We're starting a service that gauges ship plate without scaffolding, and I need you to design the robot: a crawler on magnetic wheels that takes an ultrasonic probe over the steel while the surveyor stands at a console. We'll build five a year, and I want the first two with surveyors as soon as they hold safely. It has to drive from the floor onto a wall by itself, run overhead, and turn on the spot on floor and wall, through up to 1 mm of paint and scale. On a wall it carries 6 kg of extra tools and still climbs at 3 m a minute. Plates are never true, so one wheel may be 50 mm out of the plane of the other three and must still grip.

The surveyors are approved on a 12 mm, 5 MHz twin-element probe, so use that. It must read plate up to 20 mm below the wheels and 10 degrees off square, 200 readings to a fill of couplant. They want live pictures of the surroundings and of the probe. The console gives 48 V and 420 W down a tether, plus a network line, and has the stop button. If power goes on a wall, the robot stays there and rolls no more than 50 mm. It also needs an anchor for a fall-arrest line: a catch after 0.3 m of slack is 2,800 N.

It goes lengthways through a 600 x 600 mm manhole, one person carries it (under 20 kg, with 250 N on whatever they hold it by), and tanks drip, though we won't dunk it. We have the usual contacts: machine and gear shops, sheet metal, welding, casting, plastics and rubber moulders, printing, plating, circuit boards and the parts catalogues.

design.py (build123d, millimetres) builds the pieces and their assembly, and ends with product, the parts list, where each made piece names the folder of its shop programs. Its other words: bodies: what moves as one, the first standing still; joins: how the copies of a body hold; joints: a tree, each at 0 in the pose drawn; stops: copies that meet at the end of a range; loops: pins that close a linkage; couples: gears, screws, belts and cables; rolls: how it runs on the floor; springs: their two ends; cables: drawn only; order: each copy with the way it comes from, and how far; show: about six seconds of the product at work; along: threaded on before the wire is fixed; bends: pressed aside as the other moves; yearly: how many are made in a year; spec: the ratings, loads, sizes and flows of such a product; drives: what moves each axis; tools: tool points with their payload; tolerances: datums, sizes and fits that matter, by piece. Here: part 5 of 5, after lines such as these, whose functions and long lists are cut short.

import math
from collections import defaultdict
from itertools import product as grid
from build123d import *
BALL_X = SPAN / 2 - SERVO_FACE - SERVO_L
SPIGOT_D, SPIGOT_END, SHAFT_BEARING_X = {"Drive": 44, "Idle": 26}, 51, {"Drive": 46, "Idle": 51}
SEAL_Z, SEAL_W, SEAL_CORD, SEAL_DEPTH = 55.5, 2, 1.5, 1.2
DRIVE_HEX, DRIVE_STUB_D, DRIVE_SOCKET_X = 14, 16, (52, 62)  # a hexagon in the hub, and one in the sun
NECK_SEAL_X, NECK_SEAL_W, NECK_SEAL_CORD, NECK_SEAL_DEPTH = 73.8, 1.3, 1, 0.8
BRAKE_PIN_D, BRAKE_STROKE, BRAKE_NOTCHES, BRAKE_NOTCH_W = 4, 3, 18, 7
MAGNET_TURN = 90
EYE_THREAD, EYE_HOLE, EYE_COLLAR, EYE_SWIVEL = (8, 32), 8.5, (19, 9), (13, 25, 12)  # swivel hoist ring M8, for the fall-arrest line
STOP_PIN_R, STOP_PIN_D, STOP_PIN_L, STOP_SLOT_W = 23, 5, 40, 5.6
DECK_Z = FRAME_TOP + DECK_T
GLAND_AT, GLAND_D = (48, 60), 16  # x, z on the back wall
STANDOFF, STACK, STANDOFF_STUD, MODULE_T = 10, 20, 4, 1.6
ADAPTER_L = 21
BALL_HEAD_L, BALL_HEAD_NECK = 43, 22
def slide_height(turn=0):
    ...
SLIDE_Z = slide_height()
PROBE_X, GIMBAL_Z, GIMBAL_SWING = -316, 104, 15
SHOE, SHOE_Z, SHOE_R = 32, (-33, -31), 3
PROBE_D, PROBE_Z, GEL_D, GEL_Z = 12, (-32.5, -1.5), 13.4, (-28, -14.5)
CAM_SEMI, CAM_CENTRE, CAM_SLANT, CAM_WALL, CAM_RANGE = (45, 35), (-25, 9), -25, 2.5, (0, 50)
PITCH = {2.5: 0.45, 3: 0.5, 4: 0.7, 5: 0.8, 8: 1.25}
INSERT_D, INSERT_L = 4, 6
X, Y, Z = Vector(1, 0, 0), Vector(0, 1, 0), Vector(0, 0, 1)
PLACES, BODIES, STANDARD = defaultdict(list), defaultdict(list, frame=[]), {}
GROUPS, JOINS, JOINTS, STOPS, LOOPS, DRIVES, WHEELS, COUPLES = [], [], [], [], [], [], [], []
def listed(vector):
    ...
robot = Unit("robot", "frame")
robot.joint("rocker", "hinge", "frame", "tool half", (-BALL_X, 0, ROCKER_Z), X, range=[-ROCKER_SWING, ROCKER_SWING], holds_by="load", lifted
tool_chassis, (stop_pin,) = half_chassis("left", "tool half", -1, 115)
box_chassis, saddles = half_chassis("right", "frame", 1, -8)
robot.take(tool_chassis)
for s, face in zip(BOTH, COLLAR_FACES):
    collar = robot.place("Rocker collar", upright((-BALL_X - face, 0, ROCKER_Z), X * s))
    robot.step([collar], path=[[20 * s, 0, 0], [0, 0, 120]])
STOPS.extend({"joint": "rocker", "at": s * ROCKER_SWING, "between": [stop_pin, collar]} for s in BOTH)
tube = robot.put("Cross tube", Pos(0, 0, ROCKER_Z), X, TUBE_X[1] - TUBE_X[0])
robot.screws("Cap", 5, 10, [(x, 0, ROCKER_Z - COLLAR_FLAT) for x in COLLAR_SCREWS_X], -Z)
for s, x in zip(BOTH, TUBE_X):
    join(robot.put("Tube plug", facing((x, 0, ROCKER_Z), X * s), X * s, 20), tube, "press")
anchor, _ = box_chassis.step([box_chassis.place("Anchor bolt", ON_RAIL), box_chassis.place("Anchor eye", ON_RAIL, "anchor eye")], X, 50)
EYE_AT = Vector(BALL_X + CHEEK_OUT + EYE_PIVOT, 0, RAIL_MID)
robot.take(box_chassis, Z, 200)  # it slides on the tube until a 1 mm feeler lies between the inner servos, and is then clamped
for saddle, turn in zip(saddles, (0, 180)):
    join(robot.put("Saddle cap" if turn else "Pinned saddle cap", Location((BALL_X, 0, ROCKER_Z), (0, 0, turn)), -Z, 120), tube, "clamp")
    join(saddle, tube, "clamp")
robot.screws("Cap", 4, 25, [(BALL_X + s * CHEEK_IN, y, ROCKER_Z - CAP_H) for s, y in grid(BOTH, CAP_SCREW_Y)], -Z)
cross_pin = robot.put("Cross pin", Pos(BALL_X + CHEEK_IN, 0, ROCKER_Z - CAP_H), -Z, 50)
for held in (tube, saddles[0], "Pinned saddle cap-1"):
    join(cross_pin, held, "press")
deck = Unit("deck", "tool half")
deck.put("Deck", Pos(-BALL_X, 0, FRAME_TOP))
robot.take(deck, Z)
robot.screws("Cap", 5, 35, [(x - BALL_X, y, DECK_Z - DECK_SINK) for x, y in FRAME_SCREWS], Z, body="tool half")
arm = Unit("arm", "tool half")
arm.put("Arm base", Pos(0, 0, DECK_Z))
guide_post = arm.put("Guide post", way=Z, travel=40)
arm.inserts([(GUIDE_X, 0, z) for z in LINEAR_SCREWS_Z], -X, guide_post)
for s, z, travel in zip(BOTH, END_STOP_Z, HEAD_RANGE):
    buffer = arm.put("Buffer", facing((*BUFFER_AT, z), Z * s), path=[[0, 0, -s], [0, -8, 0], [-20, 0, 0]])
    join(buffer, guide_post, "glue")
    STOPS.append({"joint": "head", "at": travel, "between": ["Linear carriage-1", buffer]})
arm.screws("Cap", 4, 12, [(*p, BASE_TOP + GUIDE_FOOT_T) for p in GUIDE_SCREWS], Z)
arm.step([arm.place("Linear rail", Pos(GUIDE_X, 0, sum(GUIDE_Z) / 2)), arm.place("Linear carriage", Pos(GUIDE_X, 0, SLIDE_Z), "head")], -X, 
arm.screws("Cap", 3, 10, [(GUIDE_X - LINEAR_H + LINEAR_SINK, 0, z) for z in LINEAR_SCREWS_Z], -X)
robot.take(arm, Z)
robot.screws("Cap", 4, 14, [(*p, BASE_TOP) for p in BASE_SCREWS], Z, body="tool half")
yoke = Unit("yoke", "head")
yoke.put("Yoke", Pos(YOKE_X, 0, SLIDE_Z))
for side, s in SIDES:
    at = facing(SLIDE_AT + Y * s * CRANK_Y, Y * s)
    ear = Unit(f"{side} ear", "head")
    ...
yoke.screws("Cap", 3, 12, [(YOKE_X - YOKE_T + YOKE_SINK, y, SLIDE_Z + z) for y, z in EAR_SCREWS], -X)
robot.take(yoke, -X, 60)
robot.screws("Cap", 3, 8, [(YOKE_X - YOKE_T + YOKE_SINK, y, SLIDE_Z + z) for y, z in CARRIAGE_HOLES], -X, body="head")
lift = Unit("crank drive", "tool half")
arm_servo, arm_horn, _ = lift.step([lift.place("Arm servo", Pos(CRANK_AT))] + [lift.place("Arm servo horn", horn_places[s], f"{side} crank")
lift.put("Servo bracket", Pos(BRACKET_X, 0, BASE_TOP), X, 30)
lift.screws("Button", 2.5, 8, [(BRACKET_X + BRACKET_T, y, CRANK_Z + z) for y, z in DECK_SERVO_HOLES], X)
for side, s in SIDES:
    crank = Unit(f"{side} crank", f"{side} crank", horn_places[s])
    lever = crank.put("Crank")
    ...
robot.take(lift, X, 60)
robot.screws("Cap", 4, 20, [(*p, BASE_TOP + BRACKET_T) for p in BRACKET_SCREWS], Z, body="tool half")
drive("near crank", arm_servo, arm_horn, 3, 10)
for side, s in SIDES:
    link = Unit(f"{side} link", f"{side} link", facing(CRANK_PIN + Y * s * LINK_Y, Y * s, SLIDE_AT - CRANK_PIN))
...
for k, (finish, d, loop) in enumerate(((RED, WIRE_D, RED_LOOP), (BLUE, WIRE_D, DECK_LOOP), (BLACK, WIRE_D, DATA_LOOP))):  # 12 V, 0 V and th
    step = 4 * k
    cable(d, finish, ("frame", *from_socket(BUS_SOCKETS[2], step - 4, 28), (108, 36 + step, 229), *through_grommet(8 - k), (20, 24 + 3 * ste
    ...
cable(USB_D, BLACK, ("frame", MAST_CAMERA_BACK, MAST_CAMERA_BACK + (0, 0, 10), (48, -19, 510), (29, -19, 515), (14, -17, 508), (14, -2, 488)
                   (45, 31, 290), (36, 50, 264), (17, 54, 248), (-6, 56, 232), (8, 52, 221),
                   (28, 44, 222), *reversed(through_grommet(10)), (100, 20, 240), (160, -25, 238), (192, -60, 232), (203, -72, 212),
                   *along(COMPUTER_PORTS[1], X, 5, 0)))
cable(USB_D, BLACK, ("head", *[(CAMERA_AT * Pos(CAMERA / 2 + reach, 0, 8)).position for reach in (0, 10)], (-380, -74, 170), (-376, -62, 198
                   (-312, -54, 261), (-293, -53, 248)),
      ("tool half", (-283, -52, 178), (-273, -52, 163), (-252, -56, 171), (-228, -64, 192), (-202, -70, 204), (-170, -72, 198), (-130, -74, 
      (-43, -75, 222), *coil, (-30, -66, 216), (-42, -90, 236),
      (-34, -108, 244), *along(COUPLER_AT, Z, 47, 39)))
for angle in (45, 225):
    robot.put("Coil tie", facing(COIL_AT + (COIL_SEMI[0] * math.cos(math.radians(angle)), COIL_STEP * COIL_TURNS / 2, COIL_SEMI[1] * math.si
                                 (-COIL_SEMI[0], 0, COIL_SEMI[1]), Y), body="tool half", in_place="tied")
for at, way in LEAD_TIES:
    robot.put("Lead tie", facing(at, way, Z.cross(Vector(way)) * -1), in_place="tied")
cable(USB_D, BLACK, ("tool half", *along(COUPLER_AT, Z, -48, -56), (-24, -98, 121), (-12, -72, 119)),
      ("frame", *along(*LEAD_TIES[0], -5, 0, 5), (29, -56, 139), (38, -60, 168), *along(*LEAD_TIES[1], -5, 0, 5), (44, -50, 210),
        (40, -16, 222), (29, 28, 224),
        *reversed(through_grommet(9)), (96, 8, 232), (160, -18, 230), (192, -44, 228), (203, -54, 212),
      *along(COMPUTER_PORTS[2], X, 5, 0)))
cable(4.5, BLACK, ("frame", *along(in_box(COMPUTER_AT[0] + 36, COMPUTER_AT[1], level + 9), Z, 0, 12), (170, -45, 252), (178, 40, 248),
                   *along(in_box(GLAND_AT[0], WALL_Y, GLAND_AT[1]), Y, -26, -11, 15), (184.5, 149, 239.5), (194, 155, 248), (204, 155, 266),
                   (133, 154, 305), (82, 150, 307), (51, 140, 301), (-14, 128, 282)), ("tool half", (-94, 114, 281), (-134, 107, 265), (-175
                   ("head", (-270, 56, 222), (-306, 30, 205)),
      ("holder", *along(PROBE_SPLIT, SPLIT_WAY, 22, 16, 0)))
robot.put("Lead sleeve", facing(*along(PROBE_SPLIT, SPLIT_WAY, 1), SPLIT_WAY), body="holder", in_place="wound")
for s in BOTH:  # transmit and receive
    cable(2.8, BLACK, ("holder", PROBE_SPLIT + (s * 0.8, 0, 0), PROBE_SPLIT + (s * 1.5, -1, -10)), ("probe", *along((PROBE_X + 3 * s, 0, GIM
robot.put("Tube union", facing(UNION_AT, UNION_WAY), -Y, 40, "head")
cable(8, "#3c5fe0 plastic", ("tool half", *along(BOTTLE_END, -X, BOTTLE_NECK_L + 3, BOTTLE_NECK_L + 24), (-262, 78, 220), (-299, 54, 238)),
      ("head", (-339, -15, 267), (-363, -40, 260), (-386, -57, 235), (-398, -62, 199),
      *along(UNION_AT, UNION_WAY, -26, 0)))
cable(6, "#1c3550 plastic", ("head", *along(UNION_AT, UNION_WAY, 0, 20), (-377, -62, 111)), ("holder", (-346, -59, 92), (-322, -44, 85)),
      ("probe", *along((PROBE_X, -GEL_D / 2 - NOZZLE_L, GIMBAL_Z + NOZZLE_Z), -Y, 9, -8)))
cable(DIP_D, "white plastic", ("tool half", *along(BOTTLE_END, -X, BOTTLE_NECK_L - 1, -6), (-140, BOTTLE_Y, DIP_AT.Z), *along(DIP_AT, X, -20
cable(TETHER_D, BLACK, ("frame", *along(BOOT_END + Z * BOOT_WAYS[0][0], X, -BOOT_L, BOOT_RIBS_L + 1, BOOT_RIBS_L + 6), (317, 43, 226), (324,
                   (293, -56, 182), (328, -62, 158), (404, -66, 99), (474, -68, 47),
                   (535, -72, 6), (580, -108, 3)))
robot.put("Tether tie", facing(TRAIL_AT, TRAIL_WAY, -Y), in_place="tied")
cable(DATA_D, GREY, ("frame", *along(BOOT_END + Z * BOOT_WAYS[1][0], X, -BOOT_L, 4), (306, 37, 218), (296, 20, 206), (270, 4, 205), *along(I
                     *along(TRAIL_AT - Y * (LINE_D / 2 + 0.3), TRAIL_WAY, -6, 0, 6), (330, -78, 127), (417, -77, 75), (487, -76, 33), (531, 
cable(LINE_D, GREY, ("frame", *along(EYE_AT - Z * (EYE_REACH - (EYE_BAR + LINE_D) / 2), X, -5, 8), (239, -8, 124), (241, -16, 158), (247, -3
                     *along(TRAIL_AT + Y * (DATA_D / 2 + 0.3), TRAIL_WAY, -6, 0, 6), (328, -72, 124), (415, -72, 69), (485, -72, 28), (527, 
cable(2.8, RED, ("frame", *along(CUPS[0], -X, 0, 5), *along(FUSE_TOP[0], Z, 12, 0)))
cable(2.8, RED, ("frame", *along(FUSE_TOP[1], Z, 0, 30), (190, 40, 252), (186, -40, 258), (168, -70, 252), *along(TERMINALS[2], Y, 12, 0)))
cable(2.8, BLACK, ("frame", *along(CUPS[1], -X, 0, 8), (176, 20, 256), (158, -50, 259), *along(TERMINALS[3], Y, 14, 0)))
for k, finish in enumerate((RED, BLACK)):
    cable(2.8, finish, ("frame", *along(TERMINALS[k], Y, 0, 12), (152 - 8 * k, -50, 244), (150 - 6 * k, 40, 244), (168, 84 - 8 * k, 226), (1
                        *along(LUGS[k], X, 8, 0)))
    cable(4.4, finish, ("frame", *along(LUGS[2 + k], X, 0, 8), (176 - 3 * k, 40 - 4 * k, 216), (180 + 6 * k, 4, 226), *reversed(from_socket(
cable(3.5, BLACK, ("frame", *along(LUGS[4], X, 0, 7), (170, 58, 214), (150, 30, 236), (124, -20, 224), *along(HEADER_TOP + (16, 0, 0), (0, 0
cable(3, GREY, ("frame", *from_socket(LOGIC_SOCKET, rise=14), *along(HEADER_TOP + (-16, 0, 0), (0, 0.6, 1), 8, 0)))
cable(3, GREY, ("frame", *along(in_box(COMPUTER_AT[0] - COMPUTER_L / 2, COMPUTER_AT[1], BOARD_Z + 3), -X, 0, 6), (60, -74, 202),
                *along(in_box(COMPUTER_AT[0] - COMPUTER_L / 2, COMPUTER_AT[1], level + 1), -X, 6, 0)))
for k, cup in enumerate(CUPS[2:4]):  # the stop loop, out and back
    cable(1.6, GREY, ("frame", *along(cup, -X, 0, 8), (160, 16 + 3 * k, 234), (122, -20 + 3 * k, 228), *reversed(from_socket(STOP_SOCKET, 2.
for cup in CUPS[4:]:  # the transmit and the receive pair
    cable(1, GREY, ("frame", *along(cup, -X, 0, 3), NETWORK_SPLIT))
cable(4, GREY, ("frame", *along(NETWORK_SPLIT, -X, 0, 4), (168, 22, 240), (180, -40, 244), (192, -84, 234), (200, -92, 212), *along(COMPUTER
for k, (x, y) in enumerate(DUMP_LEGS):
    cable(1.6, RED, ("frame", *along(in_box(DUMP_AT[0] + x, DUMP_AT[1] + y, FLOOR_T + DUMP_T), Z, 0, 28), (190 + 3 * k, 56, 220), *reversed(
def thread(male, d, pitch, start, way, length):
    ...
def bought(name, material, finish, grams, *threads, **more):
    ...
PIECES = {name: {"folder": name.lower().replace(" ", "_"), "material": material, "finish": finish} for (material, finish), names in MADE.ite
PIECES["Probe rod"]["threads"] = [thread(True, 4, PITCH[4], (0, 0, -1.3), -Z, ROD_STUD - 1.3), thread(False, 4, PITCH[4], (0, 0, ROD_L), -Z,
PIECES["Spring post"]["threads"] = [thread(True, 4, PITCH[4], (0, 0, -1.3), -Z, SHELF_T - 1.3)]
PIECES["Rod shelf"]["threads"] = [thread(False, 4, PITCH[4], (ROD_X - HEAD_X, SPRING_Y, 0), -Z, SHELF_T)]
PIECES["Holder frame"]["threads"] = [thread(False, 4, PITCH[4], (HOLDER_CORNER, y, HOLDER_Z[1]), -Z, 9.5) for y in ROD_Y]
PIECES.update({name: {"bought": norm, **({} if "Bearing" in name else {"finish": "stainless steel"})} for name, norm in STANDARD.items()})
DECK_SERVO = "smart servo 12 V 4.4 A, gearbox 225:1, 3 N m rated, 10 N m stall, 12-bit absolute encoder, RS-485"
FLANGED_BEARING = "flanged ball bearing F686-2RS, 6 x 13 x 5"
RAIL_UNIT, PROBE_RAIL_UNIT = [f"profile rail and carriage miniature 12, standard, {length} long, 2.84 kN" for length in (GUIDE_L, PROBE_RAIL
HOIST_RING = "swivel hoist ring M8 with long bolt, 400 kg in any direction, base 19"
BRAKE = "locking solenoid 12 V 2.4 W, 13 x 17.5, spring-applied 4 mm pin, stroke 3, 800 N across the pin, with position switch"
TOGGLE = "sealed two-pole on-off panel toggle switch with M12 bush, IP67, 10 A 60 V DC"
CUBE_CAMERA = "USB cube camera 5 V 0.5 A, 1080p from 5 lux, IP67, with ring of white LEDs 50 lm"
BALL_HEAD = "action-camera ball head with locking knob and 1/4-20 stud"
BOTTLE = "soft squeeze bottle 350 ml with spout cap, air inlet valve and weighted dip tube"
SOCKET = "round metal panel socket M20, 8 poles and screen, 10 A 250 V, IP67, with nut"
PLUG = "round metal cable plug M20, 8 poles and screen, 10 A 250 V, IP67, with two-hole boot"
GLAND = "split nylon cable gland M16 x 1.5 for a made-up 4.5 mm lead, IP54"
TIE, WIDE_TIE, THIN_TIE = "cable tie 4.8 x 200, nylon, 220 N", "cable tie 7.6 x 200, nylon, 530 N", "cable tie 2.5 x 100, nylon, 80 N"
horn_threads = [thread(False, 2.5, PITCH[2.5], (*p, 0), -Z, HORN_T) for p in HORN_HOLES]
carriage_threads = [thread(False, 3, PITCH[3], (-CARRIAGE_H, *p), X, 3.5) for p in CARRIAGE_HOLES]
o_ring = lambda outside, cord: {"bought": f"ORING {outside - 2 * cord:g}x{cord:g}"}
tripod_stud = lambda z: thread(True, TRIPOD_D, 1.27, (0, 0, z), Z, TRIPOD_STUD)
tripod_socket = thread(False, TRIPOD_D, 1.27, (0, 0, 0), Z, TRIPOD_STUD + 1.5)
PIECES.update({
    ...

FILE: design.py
    "Cam servo horn": bought(DECK_SERVO, "aluminium", "aluminium", 7, *horn_threads),
    "Middle magnet": bought("neodymium magnet N48, 38 x 22 x 26, magnetised through its height, ground to drawing", "neodymium", "nickel plated", 143),
    "Side magnet": bought("neodymium magnet N48, 38 x 20 x 25, magnetised toward the middle one, ground to drawing", "neodymium", "nickel plated", 114),
    "Circlip": bought("shaft circlip DIN 471 6 x 0.7, groove 5.7 x 0.8", "spring steel", "blackened spring steel", 0.143, flexible=True),
    "Hub seal": o_ring(SPIGOT_D["Idle"], SEAL_CORD),
    "Drive hub seal": o_ring(SPIGOT_D["Drive"], SEAL_CORD),
    "Neck seal": o_ring(DRIVE_STUB_D, NECK_SEAL_CORD),
    "Tube plug": bought("ribbed plug for a 12.7 bore", "LDPE", "black plastic", 1),
    "Stop pin": bought(f"hardened dowel pin {STOP_PIN_D} m6 x {STOP_PIN_L}, stainless, ISO 8734", "stainless steel 420", "stainless steel", 6),
    "Gimbal pin": {"bought": "ISO2338 2x6"},
    "Insert M3": {"bought": f"INSERT M3x{INSERT_L}"},
    "Bearing F686 inner ring": bought(FLANGED_BEARING, "bearing steel", "steel", 0.9),
    "Bearing F686 outer ring": bought(FLANGED_BEARING, "bearing steel", "steel", 2.1),
    "Nut M5": {"bought": "ISO4032 M5", "finish": "stainless steel"},
    "Planet pin": bought("hardened dowel pin 4 m6 x 8, steel, DIN 6325", "bearing steel", "ground steel", 0.8),
    "Cheek dowel": {"bought": "ISO2338 4x10"},
    "Cross pin": bought("hardened dowel pin with inside thread 6 m6 x 40, stainless, ISO 8735", "stainless steel 420", "stainless steel", 8),
    "Buffer": {"bought": "FOOT 10x3"},
    "Brake solenoid": bought(BRAKE, "steel", "nickel plated", 15),
    "Brake pin": bought(BRAKE, "stainless steel", "stainless steel", 2),
    "Anchor bolt": bought(HOIST_RING, "alloy steel", "zinc steel", 60, thread(True, EYE_THREAD[0], PITCH[8], (0, 0, 0), -Z, EYE_THREAD[1])),
    "Anchor eye": bought(HOIST_RING, "alloy steel", "zinc steel", 105),
    "Washer M8": {"bought": "ISO7089 M8", "finish": "stainless steel"},
    "Lock nut M8": {"bought": "ISO7040 M8", "finish": "stainless steel"},
    "Probe rail": bought(PROBE_RAIL_UNIT, "bearing steel", "ground steel", 39),
    "Probe carriage": bought(PROBE_RAIL_UNIT, "bearing steel", "ground steel", 34, *carriage_threads),
    "Linear rail": bought(RAIL_UNIT, "bearing steel", "ground steel", 90),
    "Linear carriage": bought(RAIL_UNIT, "bearing steel", "ground steel", 34, *carriage_threads),
    "Probe": bought("ultrasonic thickness probe, dual element, 5 MHz, 12 mm, with coaxial plugs", "stainless steel", "brass", 22),
    "Camera foot": bought("action-camera flat mount, low, three prongs, two holes", "aluminium", "black paint", 13),
    "Mast foot": bought("action-camera flat mount, three prongs, two holes", "aluminium", "black anodise", 16),
    "Short camera arm": bought("action-camera extension arm 80 mm", "aluminium", "black paint", 22),
    "Long camera arm": bought("action-camera extension arm 170 mm", "aluminium", "black anodised", 42),
    "Tripod adapter": bought("action-camera tripod adapter with 1/4-20 stud", "aluminium", "black paint", 16, tripod_stud(ADAPTER_L)),
    "Ball head": bought(BALL_HEAD, "aluminium", "black paint", 45),
    "Ball head plate": bought(BALL_HEAD, "aluminium", "black paint", 20, tripod_stud(BALL_HEAD_NECK)),
    "Probe camera": bought(CUBE_CAMERA, "abs", "black plastic", 70, tripod_socket),
    "Mast camera": bought(CUBE_CAMERA + ", 120-degree lens and rear lead", "abs", "black plastic", 70, tripod_socket),
    "Camera coupler": bought("in-line cable coupler, 4 poles, 4 A, IP67", "pa6", "#8c8a96 plastic", 22),
    "Bottle": bought(BOTTLE, "LDPE", "#b9d2f0 plastic", 16, flexible=True),
    "Bottle cap": bought(BOTTLE, "PP", "white plastic", 3),
    "Dip weight": bought(BOTTLE, "stainless steel", "stainless steel", 4.6),
    "Tube union": bought("push-in check valve, opens at 0.07 bar, tube 8 to 6", "pbt", "white plastic", 6),
    "Bottle strap": bought("two cable ties 4.8 x 200, nylon, joined", "pa66", "black plastic", 2.9, flexible=True),
    "Boot tie": bought(WIDE_TIE, "pa66", "#d8dcf0 plastic", 2.8, flexible=True),
    "Handle tie": bought(WIDE_TIE, "pa66", "#d8dcf0 plastic", 2.8, flexible=True),
    "Coil tie": bought(TIE, "pa66", "black plastic", 1.45, flexible=True),
    "Mast tie": bought(TIE, "pa66", "black plastic", 1.45, flexible=True),
    "Lead tie": bought(THIN_TIE, "pa66", "black plastic", 0.3, flexible=True),
    "Tether tie": bought(THIN_TIE, "pa66", "black plastic", 0.3, flexible=True),
    "Lead sleeve": bought("adhesive-lined heat-shrink sleeve 9 to 3, 14 long", "LDPE", "black plastic", 0.4, flexible=True),
    "Seam tape": bought("self-adhesive waterproof sealing tape 12 x 0.2, 2 m", "PVC", "#1f1e23 plastic", 6, flexible=True),
    "Network plug": bought("RJ45 plug with boot, screened", "pc", "grey plastic", 5),
    "USB plug": bought("moulded USB-A plug", "PVC", "black plastic", 5),
    "Dump resistor": bought("thick-film power resistor TO-220, 10 ohm 30 W, insulated base", "ceramic", "black plastic", 2),
    "Bus plug": bought("wire-to-wire connector pair, 4 poles, 10 A, keyed and latched", "pa66", "white plastic", 4),
    "Plug wrap": bought("self-fusing rubber tape 25 x 0.5, 0.2 m", "rubber EPDM", "black rubber", 3, flexible=True),
    "Computer": bought("single-board computer 5 V 3 A with Ethernet, USB and inertial sensor", "FR4", "green plastic", 50),
    "Thickness gauge": bought("ultrasonic thickness gauge module 5 V 0.4 A", "FR4", "green plastic", 55),
    "Converter": bought("DC-DC converter 48 V to 12 V 30 A and 5 V 5 A, potted, with current limit and thermal cut-out", "aluminium", "aluminium", 290),
    "Fuse holder": bought("blade fuse holder with fuse 10 A 58 V", "pa66", "black plastic", 12),
    "Switch": bought(TOGGLE, "brass", "nickel plated", 24, thread(True, 12, 1, (0, 0, 0.5), Z, 10.7)),
    "Switch lever": bought(TOGGLE, "brass", "chrome", 5.5),
    "Switch washer": bought("panel washer M12, 22 across", "brass", "nickel plated", 2),
    "Switch nut": bought("panel nut M12 x 1", "brass", "nickel plated", 1.2, thread(False, 12, 1, (0, 0, 0), Z, 2.5)),
    "Tether socket": bought(SOCKET, "brass", "nickel plated", 28, thread(True, 20, 1, (0, 0, 0), Z, 13)),
    "Socket nut": bought("panel nut M20 x 1", "brass", "nickel plated", 4, thread(False, 20, 1, (0, 0, 0), Z, 2.8)),
    "Tether plug": bought(PLUG, "zinc", "nickel plated", 55, thread(False, 20, 1, (0, 0, 6), Z, 7)),
    "Plug boot": bought(PLUG, "rubber", "black rubber", 3),
    "Grommet": bought("split multi-hole sealing grommet for a 32 mm hole, 11 leads, 3 mm panel", "rubber EPDM", "black rubber", 8),
    "Gland": bought(GLAND, "pa6", "black plastic", 7, thread(True, GLAND_D, 1.5, (0, 0, 0), -Z, 9)),
    "Gland nut": bought("locknut M16 x 1.5, nylon", "pa6", "black plastic", 1.5, thread(False, GLAND_D, 1.5, (0, 0, 0), Z, 4)),
})
for d, flats, length, grams in ((3, 5.5, STANDOFF, 2.2), (2.5, 5, STANDOFF, 1.8), (2.5, 5, STACK, 3.6)):
    PIECES[f"Standoff M{d}x{length}"] = bought(f"brass board spacer M{d} x {length} + {STANDOFF_STUD}, male-female, {flats} across flats", "brass", "brass", grams,
                                               thread(True, d, PITCH[d], (0, 0, 0), -Z, STANDOFF_STUD), thread(False, d, PITCH[d], (0, 0, length), -Z, 6.5))

CORNERS = [f"{side} {end}" for side, end in grid(("left", "right"), ("front", "rear"))]
magnets = lambda angle: {f"{corner} magnet": angle for corner in CORNERS}
brakes = lambda stroke: {f"{corner} brake": stroke for corner in CORNERS}
probe_gap = lambda turn: GIMBAL_Z + SHOE_Z[0] + slide_height(turn) - SLIDE_Z
TOUCH, PRESS = 72, 77  # turns of the crank at which the probe meets the steel, and is read

product = {
    "name": "Magnetic-wheel inspection crawler robot",
    "yearly": 5,
    "pieces": PIECES,
    "bodies": dict(BODIES),
    "joins": JOINS,  # screws in metal take medium threadlocker, which also seals the holes in the balls and in the box's floor
    "joints": JOINTS,
    "stops": STOPS,
    "loops": LOOPS,
    "couples": COUPLES,
    "springs": SPRINGS,
    "bends": [[bottle, cam]],  # the cam dents the bottle by up to 21; it does not bend it aside
    # The couplant is glycerine or a thin gel, of a yield stress up to 15 Pa. The check valve holds 7 kPa against a head of 5 at most, and the cam gives 22.
    # Speeds are those at light load: a wheel makes 5 m a minute, and 3.3 at its rated torque.
    # Each ball pulls 300 N on thick bare steel and 255 through 1 mm of paint and scale, which is the limit for a wall; 2.8 N m turn its magnet away.
    #   At a friction of 0.7 a wheel slips at 17 N m, before its servo stalls. For a turn on the floor all magnets are set 25 degrees off, to 180 N, and a wheel needs 6 N m.
    #   For a turn on a wall the inertial sensor eases each magnet by how low its wheel is: the highest not at all, the lowest by 30 degrees. With the payload
    #   every wheel then keeps 60 N on the steel (34 through 1 mm), and the hardest worked one briefly needs 18.5 N m. Overhead no magnet is eased.
    # A brake's pin is free over 5.4 of every 20 degrees. One pin may take the whole weight, 470 N of its 800; the servo's stall gives 730.
    #   To lift it, its wheel creeps uphill until the pin's switch closes, and no wheel is driven until all four are closed.
    #   To park, each wheel is eased back onto its pin; a switch that stays closed, or a wheel that turns on past 20 degrees, is a fault.
    "drives": DRIVES,
    "tools": [
        {"on": probe, "at": [PROBE_X, 0, GIMBAL_Z + PROBE_Z[0]], "payload_kg": 1.4},
        {"on": "Deck-1", "at": [-BALL_X, 0, DECK_Z], "payload_kg": 6},
    ],
    "rolls": {"along": [0, -1, 0], "wheels": WHEELS},

    # Supply rails
    #   48 V, 9 A: poles 1 and 2 of the tether, by a 10 A fuse and both poles of the toggle switch to the converter.
    #   12 V, 30 A: converter to bus board by two 6 mm2 wires; the converter limits it to that, and it is fused at that. All servos at rated torque take 18 A.
    #   5 V, 5 A: converter to computer; from there to the gauge and, by USB, to both cameras.
    #   3.3 V, 25 mA: made on the bus board for its RS-485 driver and bias, watchdog, chopper and the brakes' port.
    # Each servo holds its own driver and encoder. Its lead has two cores of 1.3 mm2 and the RS-485 pair; lead and plugs bear 10 A, two stalled servos, and are fused at that.
    #   J1 right wheels, J2 left wheels, J3 cam and crank, J4 right magnets, J5 left magnets, J8 right brakes, J11 left brakes: all behind the board's 40 A cut-off relay.
    #   Each brake has a transistor for its coil (0.2 A) and an input for its switch, on an I2C port that the computer reaches by J7.
    #   J9: above 13.5 V a chopper lays the dump resistor on the rail. It takes 18 W, all that the robot and its payload give up going down a wall at full speed.
    # The stop button is on the console. The relay's coil is fed through it, by poles 3 and 4 and J10, and returns through the watchdog, so a lead that is cut or crushed
    #   onto 0 V stops the robot too. The relay then cuts every drive, the brakes' pins drop in, and the magnets keep their hold without current. The computer reads the
    #   cut rail back at J7, and lifts the pins only once the servos have taken the load.
    # Work at height needs a fall-arrest line on the hoist ring, which is rated 3900 N in any direction; the handle is for carrying. A catch bends the cross tube
    #   with 136 N m, which is 90 MPa, and its pin takes 2100 N along it and the rocker stop's 57 N m.
    # The probe's twin coaxial lead goes to the gauge, and the tether's two 100BASE-TX pairs, poles 5 to 8, to the computer.
    "cables": CABLES,
    "tolerances": {"together": [["Pinned saddle", "Cross tube"], ["Pinned saddle cap", "Cross tube"], ["Pinned saddle", "Pinned saddle cap"]]},
    "order": GROUPS + robot.steps,
    "show": [
        {"move": magnets(MAGNET_TURN), "seconds": 0.8},
        {"move": {"roll": 120}, "seconds": 1.5},
        {"move": {"cam": CAM_RANGE[1]}, "seconds": 0.6},  # a whole stroke, 50 ml, after which the bottle draws air; a dose takes about a degree
        {"move": {"near crank": TOUCH}, "seconds": 0.9},
        {"move": {"near crank": PRESS, "probe spring": round(-probe_gap(PRESS), 1)}, "seconds": 0.4},
        {"move": {"near crank": TOUCH, "probe spring": 0}, "seconds": 0.3},
        {"move": {"near crank": 0, "cam": 0}, "seconds": 0.8},
        {"move": {"roll": 0}, "seconds": 1.5},
        {"move": brakes(BRAKE_STROKE), "seconds": 0.2},
    ],
    "spec": {
        "grams": 10000 + 4500,
        "volts": 48,
        "watts": 420,
        "loads": [
            {"on": handle, "newtons": 250, "way": [1, 0, 0]},  # carried
            {"on": cam, "newtons": 60, "way": [0, 0, 1]},  # the bottle's push
            *[{"on": anchor, "newtons": 2800, "way": way, "at": listed(EYE_AT)} for way in ([1, 0, 0], [0, 1, 0])],  # caught with its payload after 0.3 m of slack
        ],
    },
}
